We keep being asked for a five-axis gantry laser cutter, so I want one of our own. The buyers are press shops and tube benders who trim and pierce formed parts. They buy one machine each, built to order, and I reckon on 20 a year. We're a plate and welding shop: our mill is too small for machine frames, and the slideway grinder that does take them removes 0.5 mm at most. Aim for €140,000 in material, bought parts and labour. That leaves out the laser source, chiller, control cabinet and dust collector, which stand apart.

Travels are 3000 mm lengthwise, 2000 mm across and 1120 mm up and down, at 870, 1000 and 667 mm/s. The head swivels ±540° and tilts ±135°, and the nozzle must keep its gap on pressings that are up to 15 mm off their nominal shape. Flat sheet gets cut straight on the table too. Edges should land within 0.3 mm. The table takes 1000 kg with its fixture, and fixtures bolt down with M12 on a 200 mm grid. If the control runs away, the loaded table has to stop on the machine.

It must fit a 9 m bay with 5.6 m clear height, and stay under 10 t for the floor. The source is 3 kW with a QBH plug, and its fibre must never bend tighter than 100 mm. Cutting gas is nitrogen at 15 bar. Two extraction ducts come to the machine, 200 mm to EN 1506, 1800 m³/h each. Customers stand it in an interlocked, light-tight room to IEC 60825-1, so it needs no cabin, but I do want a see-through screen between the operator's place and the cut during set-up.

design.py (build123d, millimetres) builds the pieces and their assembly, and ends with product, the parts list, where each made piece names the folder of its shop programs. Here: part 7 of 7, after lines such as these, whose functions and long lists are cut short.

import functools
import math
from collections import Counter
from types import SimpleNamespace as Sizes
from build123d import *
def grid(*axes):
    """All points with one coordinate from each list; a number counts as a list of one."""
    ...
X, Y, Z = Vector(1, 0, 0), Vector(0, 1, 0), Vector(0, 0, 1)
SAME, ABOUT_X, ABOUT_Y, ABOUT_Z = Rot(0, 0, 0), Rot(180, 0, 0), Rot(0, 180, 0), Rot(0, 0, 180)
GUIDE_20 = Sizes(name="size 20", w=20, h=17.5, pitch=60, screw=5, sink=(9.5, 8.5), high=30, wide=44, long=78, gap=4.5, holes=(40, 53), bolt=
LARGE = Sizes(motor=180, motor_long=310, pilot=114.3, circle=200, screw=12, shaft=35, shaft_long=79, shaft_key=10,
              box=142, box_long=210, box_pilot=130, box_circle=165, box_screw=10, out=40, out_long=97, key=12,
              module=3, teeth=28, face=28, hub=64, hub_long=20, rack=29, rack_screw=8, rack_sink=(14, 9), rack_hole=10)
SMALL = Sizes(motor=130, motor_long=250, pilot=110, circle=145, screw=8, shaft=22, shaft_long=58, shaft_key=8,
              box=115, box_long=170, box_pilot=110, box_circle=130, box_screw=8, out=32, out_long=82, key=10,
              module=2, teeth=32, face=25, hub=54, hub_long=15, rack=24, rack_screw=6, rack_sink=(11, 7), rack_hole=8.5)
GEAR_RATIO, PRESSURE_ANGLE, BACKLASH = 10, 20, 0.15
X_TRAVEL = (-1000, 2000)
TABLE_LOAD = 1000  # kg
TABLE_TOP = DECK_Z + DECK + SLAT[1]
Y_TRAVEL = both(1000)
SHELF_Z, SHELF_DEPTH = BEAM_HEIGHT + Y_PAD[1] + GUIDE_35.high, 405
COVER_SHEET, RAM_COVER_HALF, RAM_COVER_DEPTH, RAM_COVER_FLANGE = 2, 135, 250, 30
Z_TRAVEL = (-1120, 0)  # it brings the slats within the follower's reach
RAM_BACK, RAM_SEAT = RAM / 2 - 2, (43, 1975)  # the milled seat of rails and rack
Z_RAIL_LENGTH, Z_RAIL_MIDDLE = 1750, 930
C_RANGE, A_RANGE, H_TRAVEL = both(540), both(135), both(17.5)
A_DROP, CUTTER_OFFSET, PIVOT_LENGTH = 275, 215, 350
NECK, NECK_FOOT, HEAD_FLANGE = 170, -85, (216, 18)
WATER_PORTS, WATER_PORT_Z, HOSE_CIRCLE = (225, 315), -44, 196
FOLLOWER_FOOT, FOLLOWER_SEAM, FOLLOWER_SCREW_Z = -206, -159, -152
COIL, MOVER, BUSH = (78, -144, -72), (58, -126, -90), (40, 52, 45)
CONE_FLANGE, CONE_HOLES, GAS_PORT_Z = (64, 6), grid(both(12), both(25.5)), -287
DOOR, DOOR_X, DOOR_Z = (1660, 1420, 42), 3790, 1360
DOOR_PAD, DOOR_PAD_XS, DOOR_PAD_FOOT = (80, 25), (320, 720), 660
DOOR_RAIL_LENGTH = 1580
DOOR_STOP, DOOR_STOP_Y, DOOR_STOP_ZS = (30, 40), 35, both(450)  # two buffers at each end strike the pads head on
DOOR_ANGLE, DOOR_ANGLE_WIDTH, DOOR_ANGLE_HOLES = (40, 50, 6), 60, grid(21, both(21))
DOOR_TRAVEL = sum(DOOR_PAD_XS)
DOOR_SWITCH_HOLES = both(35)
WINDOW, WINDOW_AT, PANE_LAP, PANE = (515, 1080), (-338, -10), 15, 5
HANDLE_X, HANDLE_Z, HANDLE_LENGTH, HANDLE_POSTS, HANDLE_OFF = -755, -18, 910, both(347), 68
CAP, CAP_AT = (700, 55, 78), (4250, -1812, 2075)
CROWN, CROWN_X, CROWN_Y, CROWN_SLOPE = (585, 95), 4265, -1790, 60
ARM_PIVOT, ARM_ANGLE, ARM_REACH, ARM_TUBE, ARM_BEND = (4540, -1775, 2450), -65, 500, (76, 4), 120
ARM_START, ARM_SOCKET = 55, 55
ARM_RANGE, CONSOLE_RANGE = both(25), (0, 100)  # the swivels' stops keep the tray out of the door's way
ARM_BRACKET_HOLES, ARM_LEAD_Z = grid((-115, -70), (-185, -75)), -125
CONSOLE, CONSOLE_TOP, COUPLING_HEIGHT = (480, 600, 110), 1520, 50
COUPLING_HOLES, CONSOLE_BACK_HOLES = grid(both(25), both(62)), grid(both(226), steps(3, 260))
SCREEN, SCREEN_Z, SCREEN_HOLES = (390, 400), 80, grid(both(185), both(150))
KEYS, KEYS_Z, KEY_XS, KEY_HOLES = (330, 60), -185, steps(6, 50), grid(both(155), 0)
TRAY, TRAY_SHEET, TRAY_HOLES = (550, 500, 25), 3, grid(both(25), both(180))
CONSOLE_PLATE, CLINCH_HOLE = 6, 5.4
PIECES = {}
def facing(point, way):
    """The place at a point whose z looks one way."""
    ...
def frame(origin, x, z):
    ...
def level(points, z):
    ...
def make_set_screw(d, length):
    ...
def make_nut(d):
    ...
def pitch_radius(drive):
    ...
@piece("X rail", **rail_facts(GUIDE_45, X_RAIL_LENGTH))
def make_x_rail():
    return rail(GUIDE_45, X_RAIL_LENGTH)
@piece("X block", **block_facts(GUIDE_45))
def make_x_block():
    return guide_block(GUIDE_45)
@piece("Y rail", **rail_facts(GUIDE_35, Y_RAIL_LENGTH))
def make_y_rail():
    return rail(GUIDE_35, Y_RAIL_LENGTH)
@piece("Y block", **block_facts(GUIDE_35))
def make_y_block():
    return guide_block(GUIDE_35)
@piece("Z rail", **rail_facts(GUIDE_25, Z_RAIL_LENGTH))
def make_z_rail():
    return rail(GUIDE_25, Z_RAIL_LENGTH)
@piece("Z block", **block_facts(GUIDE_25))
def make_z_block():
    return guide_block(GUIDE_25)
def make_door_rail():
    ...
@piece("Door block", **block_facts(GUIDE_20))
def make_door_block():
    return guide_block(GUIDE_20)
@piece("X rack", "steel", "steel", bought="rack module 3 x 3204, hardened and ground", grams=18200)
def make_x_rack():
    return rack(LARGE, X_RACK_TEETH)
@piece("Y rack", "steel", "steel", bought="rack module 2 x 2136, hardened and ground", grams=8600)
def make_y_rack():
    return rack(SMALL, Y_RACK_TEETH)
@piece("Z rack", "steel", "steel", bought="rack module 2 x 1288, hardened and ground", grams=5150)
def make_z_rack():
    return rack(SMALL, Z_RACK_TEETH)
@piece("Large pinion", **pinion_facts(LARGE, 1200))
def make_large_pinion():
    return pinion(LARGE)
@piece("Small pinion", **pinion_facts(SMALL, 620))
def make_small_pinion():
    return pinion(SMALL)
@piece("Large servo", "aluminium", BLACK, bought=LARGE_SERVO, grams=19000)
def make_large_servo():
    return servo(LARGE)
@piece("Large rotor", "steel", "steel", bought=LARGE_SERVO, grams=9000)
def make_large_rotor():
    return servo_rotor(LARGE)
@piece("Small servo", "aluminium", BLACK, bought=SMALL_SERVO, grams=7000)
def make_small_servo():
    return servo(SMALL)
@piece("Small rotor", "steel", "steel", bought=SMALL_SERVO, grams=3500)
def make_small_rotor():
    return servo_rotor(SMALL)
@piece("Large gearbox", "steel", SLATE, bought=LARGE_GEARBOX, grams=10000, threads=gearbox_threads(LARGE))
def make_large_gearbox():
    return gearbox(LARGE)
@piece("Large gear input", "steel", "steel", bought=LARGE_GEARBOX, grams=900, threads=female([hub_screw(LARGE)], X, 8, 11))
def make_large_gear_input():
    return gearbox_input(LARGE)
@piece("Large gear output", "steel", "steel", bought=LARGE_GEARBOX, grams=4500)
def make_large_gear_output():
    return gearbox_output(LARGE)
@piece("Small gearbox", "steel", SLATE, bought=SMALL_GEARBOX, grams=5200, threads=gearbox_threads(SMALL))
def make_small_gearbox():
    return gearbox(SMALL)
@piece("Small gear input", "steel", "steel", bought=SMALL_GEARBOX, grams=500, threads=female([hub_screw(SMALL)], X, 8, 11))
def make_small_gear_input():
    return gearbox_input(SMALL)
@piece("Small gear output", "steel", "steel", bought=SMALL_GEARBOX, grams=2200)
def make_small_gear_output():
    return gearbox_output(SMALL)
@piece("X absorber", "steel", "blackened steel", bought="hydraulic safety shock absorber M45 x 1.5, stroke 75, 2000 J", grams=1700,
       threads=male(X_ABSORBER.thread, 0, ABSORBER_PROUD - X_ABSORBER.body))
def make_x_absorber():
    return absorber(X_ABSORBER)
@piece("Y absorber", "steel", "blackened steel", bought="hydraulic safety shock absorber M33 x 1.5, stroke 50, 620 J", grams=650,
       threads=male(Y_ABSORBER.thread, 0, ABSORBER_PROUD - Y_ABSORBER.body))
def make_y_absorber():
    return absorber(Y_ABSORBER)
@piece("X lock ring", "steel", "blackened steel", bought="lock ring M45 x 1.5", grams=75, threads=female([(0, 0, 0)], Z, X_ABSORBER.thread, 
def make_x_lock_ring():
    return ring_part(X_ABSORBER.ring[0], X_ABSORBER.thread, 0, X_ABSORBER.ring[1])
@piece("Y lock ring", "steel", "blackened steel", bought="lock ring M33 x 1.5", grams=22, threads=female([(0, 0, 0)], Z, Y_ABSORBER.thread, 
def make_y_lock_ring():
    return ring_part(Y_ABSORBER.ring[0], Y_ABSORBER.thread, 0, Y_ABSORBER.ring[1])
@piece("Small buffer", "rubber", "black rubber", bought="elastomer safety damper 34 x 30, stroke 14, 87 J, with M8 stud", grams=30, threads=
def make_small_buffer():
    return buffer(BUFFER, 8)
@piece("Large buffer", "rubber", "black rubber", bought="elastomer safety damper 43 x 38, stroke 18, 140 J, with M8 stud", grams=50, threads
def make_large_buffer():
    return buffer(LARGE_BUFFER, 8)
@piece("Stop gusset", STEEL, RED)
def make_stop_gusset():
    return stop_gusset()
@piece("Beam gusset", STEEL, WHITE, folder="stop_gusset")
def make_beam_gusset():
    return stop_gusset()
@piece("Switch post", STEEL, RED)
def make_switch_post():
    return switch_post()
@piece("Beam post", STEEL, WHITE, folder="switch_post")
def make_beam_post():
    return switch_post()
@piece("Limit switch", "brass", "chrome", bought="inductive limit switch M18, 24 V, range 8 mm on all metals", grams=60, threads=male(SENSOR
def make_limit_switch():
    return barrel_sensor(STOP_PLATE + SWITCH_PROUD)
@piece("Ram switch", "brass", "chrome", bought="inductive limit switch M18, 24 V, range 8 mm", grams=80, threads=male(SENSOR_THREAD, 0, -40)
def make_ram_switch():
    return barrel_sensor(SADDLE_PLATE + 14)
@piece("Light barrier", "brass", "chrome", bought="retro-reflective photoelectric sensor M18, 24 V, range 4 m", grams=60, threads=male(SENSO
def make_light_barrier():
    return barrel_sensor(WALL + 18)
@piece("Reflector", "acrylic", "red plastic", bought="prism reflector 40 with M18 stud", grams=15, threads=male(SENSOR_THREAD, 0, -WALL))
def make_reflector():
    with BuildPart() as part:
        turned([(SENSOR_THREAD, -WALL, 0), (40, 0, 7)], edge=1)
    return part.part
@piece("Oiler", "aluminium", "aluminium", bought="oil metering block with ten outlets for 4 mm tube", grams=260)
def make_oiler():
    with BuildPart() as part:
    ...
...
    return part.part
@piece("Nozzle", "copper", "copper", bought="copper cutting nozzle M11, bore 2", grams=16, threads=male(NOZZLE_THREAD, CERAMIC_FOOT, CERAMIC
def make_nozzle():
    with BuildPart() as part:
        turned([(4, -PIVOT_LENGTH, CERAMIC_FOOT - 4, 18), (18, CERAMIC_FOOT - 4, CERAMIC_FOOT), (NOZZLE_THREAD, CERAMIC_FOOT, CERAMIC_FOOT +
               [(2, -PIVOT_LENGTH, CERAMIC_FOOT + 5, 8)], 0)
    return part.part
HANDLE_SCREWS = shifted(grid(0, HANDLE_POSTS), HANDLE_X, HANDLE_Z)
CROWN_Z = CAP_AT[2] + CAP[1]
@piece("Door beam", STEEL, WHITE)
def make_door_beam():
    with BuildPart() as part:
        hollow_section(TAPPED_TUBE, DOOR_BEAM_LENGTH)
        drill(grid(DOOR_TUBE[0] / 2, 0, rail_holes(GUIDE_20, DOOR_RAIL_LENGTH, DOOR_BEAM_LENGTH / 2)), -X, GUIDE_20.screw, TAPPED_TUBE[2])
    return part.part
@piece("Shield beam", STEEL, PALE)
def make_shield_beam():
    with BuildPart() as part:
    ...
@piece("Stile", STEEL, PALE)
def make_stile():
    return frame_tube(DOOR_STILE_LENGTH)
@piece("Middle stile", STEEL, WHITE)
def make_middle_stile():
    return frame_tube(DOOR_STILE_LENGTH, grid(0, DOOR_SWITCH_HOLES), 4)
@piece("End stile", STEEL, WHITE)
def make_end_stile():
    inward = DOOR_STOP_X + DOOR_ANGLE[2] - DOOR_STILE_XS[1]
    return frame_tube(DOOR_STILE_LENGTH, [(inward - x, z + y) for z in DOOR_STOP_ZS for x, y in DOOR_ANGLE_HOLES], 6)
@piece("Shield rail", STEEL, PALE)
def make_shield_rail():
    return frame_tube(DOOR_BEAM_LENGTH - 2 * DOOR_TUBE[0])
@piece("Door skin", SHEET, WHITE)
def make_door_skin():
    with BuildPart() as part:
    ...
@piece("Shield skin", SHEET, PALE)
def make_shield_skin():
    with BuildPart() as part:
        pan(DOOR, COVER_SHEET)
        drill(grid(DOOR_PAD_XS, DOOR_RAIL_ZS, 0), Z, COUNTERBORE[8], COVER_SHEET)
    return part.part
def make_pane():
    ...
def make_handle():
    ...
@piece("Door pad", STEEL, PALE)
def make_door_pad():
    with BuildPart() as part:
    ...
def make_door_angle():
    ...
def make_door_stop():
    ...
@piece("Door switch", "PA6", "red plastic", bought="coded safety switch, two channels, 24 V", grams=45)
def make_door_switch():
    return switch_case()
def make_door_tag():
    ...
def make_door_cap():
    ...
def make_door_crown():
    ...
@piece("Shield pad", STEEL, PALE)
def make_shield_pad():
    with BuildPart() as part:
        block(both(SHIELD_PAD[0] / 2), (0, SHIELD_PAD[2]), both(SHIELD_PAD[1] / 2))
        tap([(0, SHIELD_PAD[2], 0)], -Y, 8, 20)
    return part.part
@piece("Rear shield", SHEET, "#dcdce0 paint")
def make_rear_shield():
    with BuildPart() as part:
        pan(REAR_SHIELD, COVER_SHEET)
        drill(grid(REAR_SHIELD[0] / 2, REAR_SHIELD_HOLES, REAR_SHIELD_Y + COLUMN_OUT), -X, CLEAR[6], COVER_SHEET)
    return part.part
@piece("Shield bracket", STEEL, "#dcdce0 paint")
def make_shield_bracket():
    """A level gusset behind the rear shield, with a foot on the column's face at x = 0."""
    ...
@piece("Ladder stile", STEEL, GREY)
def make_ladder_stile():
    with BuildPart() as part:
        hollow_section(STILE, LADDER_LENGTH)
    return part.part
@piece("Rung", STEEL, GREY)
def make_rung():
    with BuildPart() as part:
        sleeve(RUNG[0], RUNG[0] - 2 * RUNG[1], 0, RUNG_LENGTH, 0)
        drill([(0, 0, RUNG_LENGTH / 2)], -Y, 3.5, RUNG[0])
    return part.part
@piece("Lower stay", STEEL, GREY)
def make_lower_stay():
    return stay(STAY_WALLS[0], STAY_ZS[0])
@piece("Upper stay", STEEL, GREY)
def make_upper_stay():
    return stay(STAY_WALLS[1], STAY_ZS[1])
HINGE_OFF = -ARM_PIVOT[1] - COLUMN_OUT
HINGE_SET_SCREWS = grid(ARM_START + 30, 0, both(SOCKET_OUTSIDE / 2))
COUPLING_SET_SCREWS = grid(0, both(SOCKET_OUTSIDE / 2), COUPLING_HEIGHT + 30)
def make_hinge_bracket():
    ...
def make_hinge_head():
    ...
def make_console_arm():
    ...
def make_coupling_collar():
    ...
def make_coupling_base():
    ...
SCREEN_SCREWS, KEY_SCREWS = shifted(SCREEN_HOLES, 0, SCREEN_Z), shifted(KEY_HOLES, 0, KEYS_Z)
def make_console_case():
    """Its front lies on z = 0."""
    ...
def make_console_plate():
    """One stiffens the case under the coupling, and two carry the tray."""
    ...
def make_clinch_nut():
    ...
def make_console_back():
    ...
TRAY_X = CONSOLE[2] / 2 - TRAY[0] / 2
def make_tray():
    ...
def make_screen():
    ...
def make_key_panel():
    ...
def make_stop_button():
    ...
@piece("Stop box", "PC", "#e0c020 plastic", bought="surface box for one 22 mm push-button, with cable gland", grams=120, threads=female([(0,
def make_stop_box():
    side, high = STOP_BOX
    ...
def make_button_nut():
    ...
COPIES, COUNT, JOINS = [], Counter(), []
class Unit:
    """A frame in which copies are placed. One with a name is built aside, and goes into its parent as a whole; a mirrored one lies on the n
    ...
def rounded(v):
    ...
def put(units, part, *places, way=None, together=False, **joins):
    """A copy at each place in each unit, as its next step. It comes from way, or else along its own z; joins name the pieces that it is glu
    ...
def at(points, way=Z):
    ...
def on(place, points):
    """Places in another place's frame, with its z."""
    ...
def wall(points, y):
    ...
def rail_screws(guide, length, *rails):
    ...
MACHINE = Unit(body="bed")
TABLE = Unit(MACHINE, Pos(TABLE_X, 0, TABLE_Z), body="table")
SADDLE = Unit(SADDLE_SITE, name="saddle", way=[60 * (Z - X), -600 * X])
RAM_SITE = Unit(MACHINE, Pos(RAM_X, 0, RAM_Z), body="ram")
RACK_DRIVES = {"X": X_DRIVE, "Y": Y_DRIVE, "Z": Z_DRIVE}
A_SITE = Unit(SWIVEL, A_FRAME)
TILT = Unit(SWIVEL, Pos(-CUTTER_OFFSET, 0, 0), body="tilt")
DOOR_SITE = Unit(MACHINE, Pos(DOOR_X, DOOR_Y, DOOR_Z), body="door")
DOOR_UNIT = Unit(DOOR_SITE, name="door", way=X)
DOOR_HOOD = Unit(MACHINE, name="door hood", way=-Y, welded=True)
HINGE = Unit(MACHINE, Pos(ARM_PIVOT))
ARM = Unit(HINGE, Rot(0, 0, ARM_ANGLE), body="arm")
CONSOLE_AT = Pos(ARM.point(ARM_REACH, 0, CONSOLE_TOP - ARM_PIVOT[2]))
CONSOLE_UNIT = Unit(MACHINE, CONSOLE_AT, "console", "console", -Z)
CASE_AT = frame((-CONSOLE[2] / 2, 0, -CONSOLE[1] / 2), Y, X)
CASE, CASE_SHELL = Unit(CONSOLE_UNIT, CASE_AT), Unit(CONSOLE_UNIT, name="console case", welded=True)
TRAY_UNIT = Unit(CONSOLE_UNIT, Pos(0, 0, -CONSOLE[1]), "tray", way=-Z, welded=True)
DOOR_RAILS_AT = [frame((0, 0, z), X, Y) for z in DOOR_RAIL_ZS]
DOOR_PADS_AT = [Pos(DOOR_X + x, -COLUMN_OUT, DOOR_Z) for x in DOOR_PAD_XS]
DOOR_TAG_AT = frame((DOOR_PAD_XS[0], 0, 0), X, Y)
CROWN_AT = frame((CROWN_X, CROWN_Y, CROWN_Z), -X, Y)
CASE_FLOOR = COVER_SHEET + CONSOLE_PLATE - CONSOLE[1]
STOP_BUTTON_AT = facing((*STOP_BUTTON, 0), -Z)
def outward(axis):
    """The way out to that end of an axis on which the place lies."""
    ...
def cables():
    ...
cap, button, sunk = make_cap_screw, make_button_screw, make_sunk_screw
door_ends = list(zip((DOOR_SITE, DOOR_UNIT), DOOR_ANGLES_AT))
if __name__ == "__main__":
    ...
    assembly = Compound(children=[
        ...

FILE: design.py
        *put(DOOR_UNIT, make_pane(), frame((WINDOW_AT[0], COVER_SHEET - DOOR[2], WINDOW_AT[1]), -X, Y), way=[100 * Y], glue=["Door skin"]),  # Pane
        *put(DOOR_UNIT, make_handle(), frame((HANDLE_X, -DOOR[2], HANDLE_Z), X, -Y)),  # Handle
        *put(DOOR_UNIT, button(8, 12), *at(wall(HANDLE_SCREWS, COVER_SHEET - DOOR[2]), Y)),  # Button screw M8x12
        *put(DOOR_UNIT, make_door_rail(), *DOOR_RAILS_AT),  # Door rail
        *put(DOOR_UNIT, cap(5, 16), *rail_screws(GUIDE_20, DOOR_RAIL_LENGTH, *DOOR_RAILS_AT)),  # Cap screw M5x16
        *put(DOOR_UNIT, make_door_tag(), DOOR_TAG_AT),  # Door tag
        *put(DOOR_UNIT, cap(4, 12), *on(DOOR_TAG_AT, grid(0, DOOR_SWITCH_HOLES, 8))),  # Cap screw M4x12
        *[c for unit, places in door_ends for c in put(unit, make_door_angle(), *places)],  # Door angle
        *[c for unit, places in door_ends for c in put(unit, cap(6, 12), *[p for place in places for p in on(place, level(DOOR_ANGLE_HOLES, DOOR_ANGLE[2]))])],  # Cap screw M6x12
        *[c for unit, places in door_ends for c in put(unit, make_door_stop(), *[place * facing((DOOR_ANGLE[2], 0, DOOR_STOP_Y), X) for place in places])],  # Door stop
        *put(DOOR_HOOD, make_door_cap(), frame((*CAP_AT[:2], CAP_AT[2] + CAP[1] / 2), -X, Y)),  # Door cap
        *put(DOOR_HOOD, make_door_crown(), CROWN_AT, way=Z),  # Door crown
        *put(MACHINE, button(6, 12), *[pad * Pos(0, -DOOR_PAD[1] / 2, CROWN_Z + CROWN[1] - DOOR_Z) for pad in DOOR_PADS_AT]),  # Button screw M6x12

        # console
        *put(HINGE, make_hinge_bracket(), way=-Y),  # Hinge bracket
        *put(ARM, make_hinge_head(), together=True),  # Hinge head
        *put(HINGE, cap(8, 25), *at(wall(ARM_BRACKET_HOLES, HINGE_OFF - 12), -Y)),  # Cap screw M8x25
        *put(ARM, make_console_arm(), Pos(ARM_START, 0, 0) * ABOUT_X, way=X),  # Console arm
        *put(ARM, make_set_screw(8, 10), *[facing(p, Z * p[2]) for p in HINGE_SET_SCREWS]),  # Set screw M8x10
        *put(CASE_SHELL, make_console_case(), CASE_AT),  # Console case
        *put(CASE_SHELL, make_console_plate(), *at(grid(0, 0, (-COVER_SHEET, CASE_FLOOR))), way=X),  # Console plate
        *put(CASE, make_clinch_nut(), *at(level(CONSOLE_BACK_HOLES, CONSOLE[2] - COVER_SHEET), -Z), way=lambda p: [-15 * Z, -60 * outward(X)(p), 150 * Z], press=["Console case"]),  # Clinch nut
        *put(CONSOLE_UNIT, make_coupling_base()),  # Coupling base
        *put(Unit(CONSOLE_UNIT, body="arm"), make_coupling_collar(), together=True),  # Coupling collar
        *put(CONSOLE_UNIT, button(6, 20), *at(level(COUPLING_HOLES, -COVER_SHEET - CONSOLE_PLATE), -Z)),  # Button screw M6x20
        *put(TRAY_UNIT, make_tray(), Pos(TRAY_X, 0, 0) * ABOUT_X),  # Tray
        *put(TRAY_UNIT, make_console_plate(), Pos(0, 0, -TRAY_SHEET), way=-Z),  # Console plate
        *put(CONSOLE_UNIT, button(6, 25), *at(level(TRAY_HOLES, CASE_FLOOR))),  # Button screw M6x25
        *put(CONSOLE_UNIT, make_nut(6), *at(level(TRAY_HOLES, -CONSOLE[1] - TRAY_SHEET - CONSOLE_PLATE), -Z)),  # Nut M6
        *put(CASE, make_stop_button(), STOP_BUTTON_AT),  # Stop button
        *put(CASE, make_button_nut(), STOP_BUTTON_AT * Pos(0, 0, -COVER_SHEET) * ABOUT_X, way=[150 * Z]),  # Button nut
        *put(CASE, make_screen(), Pos(0, SCREEN_Z, 0), way=-Z),  # Screen
        *put(CASE, make_key_panel(), Pos(0, KEYS_Z, 0), way=-Z),  # Key panel
        *put(CASE, cap(4, 8), *at(level(SCREEN_SCREWS + KEY_SCREWS, COVER_SHEET))),  # Cap screw M4x8
        *put(CASE, make_console_back(), Pos(0, 0, CONSOLE[2])),  # Console back
        *put(CASE, button(4, 8), *at(level(CONSOLE_BACK_HOLES, CONSOLE[2] + COVER_SHEET))),  # Button screw M4x8
        *put(Unit(MACHINE, CONSOLE_AT, body="arm"), make_set_screw(8, 10), *[facing(p, Y * p[1]) for p in COUPLING_SET_SCREWS]),  # Set screw M8x10
    ])

    def every(name):
        return [copy.name for copy in COPIES if copy.piece == name]

    def joint(name, kind, base, moves, point, axis, span=None, **more):
        return {"name": name, "type": kind, "on": base, "moves": moves, "at": rounded(point), "axis": rounded(axis), **({"range": list(span)} if span else {}), **more}

    # Each rack drive: its size, its copies' number, and the way its carriage runs past the rack.
    racks = [("X", LARGE, "Large", 1, X), ("Y", SMALL, "Small", 1, Y), ("Z", SMALL, "Small", 2, -Z)]
    turns = {axis: -math.degrees(1 / pitch_radius(size)) * RACK_DRIVES[axis].turn(Y).dot(way) for axis, size, _, _, way in racks}
    groups, steps_on_site = MACHINE.order()
    product = {
        "name": "Five-axis gantry laser cutter",
        "yearly": 20,

        "pieces": PIECES,
        "bodies": {body: [copy.name for copy in COPIES if copy.body == body] for body in dict.fromkeys(copy.body for copy in COPIES)},
        "joins": JOINS,
        "joints": [
            joint("X", "slide", "bed", "table", TABLE.point(0, 0, 0), X, X_TRAVEL),
            joint("Y", "slide", "bed", "saddle", SADDLE.point(0, 0, SHELF_Z), Y, Y_TRAVEL),
            joint("Z", "slide", "saddle", "ram", RAM_SITE.point(RAM_BACK, 0, Z_RAIL_MIDDLE), Z, Z_TRAVEL),
            joint("C", "hinge", "ram", "swivel", RAM_SITE.point(0, 0, NECK_FOOT), Z, C_RANGE),
            joint("A", "hinge", "swivel", "tilt", A_SITE.point(0, 0, A_BEARING_Z), -X, A_RANGE),
            joint("H", "slide", "tilt", "follower", TILT.point(0, 0, FOLLOWER_FOOT + BUSH[2] / 2), Z, H_TRAVEL),
            *[joint(f"{axis} {part}", "hinge", drive.body, f"{axis} {part}", drive.point(0, 0, 0), drive.turn(Z)) for axis, drive in RACK_DRIVES.items() for part in ("pinion", "rotor")],
            joint("door", "slide", "bed", "door", DOOR_SITE.point(0, 0, 0), X, (0, DOOR_TRAVEL)),
            joint("arm", "hinge", "bed", "arm", ARM_PIVOT, Z, ARM_RANGE, holds_by=["Hinge bracket-1", "Hinge head-1"]),
            joint("console", "hinge", "arm", "console", CONSOLE_AT.position, Z, CONSOLE_RANGE, holds_by=["Coupling collar-1", "Coupling base-1"]),
        ],
        "stops": [{"joint": "door", "at": 0, "between": ["Door stop-3", "Door pad-2"]}, {"joint": "door", "at": DOOR_TRAVEL, "between": ["Door stop-1", "Door pad-1"]}],
        "springs": [{"copy": "Follower spring-1", "from": ["tilt", rounded(TILT.point(0, 0, FOLLOWER_SEAM))], "to": ["follower", rounded(TILT.point(0, 0, MOVER[1]))]}],
        "couples": [
            *[{"follows": f"{axis} pinion", "drive": axis, "ratio": turns[axis], "between": [f"{frame_size} pinion-{n}", f"{axis} rack-1"]} for axis, _, frame_size, n, _ in racks],
            *[{"follows": f"{axis} rotor", "drive": f"{axis} pinion", "ratio": GEAR_RATIO, "between": [f"{frame_size} gear input-{n}", f"{frame_size} gear output-{n}"], "unit": True}
              for axis, _, frame_size, n, _ in racks],
        ],
        # Rated is what a drive gives without pause; the peaks of the rack drives are set by their current limits, to spare gearbox and rack
        "drives": [
            {"joint": "X", "by": ["Large servo-1", "Large rotor-1"], "rated": 4700, "peak": 6500, "speed": 870, "brake": True},
            {"joint": "Y", "by": ["Small servo-1", "Small rotor-1"], "rated": 1900, "peak": 3800, "speed": 1000, "brake": True},
            {"joint": "Z", "by": ["Small servo-2", "Small rotor-2"], "rated": 1900, "peak": 3800, "speed": 667, "brake": True},
            {"joint": "C", "by": ["C stator-1", "C rotor-1"], "rated": 36, "peak": 72, "speed": 600},
            {"joint": "A", "by": ["A stator-1", "A rotor-1"], "rated": 10, "peak": 25, "speed": 720, "brake": True},
            {"joint": "H", "by": ["Follower coil-1", "Follower magnet-1"], "rated": 100, "peak": 250, "speed": 333},
        ],
        "tools": [{"on": "Nozzle-1", "at": rounded(TILT.point(0, 0, -PIVOT_LENGTH)), "payload_kg": 0},
                  {"on": "Slat-5", "at": rounded(TABLE.point(0, 0, TABLE_TOP)), "payload_kg": TABLE_LOAD}],
        "carries": [{"on": every("Slat"), "newtons": 10 * TABLE_LOAD}],
        "slings": [*[[name, "bed", "table"] for name in every("Front bellows") + every("Rear bellows") + every("X chain")],
                   *[[name, "bed", "saddle"] for name in every("Face bellows") + every("Top bellows") + every("Y chain")], ["Z chain-1", "saddle", "ram"],
                   ["Follower bellows-1", "tilt", "follower"]],
        # Supply, all from the cabinet, which takes 400 V three-phase, 32 A, and holds the main switch and a fuse for each rail:
        #   560 V link: drives X 13 A (peak 18), Y and Z 5 A (peak 10), C 8 A (peak 16) and A 4.8 A (peak 12), through the power socket
        #     the leads of A pass the slip ring's four 20 A ways, and go on as a screened 600 V cable of 8 mm
        #   48 V, 10 A: the drive of H, through the power socket, the slip ring's two 10 A ways and the head plug's two power poles
        #   24 V, 10 A: the brakes of X (1.3 A), Y and Z (1 A each) and the valve of the A brake (0.1 A), from their drives' brake outputs, in the motor cables;
        #     console 2 A; the collimator's focus motor 0.5 A, from its own driver; the switch board, which fuses 2.5 A slow for the oil pump, and 1 A for six limit
        #     switches, the pump's pressure and level switches, and the light barrier that reports the table at the loading end; behind a 2 A breaker the head
        #     board, which fuses 0.25 A for the crash switch and the gap amplifier, whose 4 to 20 mA go to the drive of H
        #   5 V, 0.3 A each: the five encoders and the scale of H, from their drives, through the signal socket
        #   earth: 6 mm2 from the power socket to the frame's own stud, and a core in each motor cable and in the console's cable
        #   clean dry air at 6 bar bleeds through the collimator into the beam's way, which it keeps above the shop's pressure, and goes on to the valve that
        #     releases the A brake; water, 2 l/min, cools the fibre's plug, the collimator, the C motor and then, through the slip ring, the A motor;
        #     cutting gas and the fibre come through the entry frame
        # The three stop buttons (four cores each) and the door switch (eight cores) have cables of their own to the signal socket, and lie in both channels of the
        # safety relay; no board carries them. They stop in category 1: the laser shuts at once, the drives brake at peak force (the loaded table in 0.17 m and
        # 0.4 s), and after 0.5 s the relay takes the torque off and drops the four brakes. A limit switch does the same. If the mains fail, the brakes fall at once
        # (the table stops in 0.2 m), and the follower's spring lifts the nozzle. The machine has no hood of its own: it stands in the user's interlocked, light-tight room.
        # That room's door switches lie in series with the door switch, at the cabinet's remote interlock (IEC 60825-1). The dust collector stands apart and draws 1800 m3/h
        # through each fume intake; its air-flow switch lies in the laser's enable.
        # A kit for the room holds a key switch and a start button for its outside, and a hand-held button for set-up; all three are wired to the cabinet.
        "cables": cables(),
        "order": groups + steps_on_site,
        "show": [
            {"move": {"X": 400, "Y": -600, "Z": Z_TRAVEL[0]}, "seconds": 1.9},
            {"move": {"X": -500, "A": 45, "H": -8}, "seconds": 1.1},
            {"move": {"Y": 600, "C": 180, "Z": -600, "H": 8}, "seconds": 1.4},
            {"move": {"X": 1100, "C": 360, "A": -60, "Z": -800}, "seconds": 1.9},
            {"move": {"X": 0, "Y": 0, "Z": 0, "C": 0, "A": 0, "H": 0}, "seconds": 1.4},
        ],
        "spec": {
            "grams": 8_500_000,  # an estimate: about 9 t with the cabinet, which stands apart
            "flows": [{"of": "nitrogen", "bar": 15, "in": rounded(TILT.point(0, 20, GAS_PORT_Z)), "out": rounded(TILT.point(0, 0, 3 - PIVOT_LENGTH)), "bore": 2},
                      {"of": "water", "bar": 4, "in": rounded(RAM_SITE.point(radial(WATER_PORTS[0]) * (NECK / 2 - 9) + Z * WATER_PORT_Z)),
                       "out": rounded(RAM_SITE.point(radial(WATER_PORTS[1]) * (NECK / 2 - 9) + Z * WATER_PORT_Z)), "bore": 3}],
        },
    }
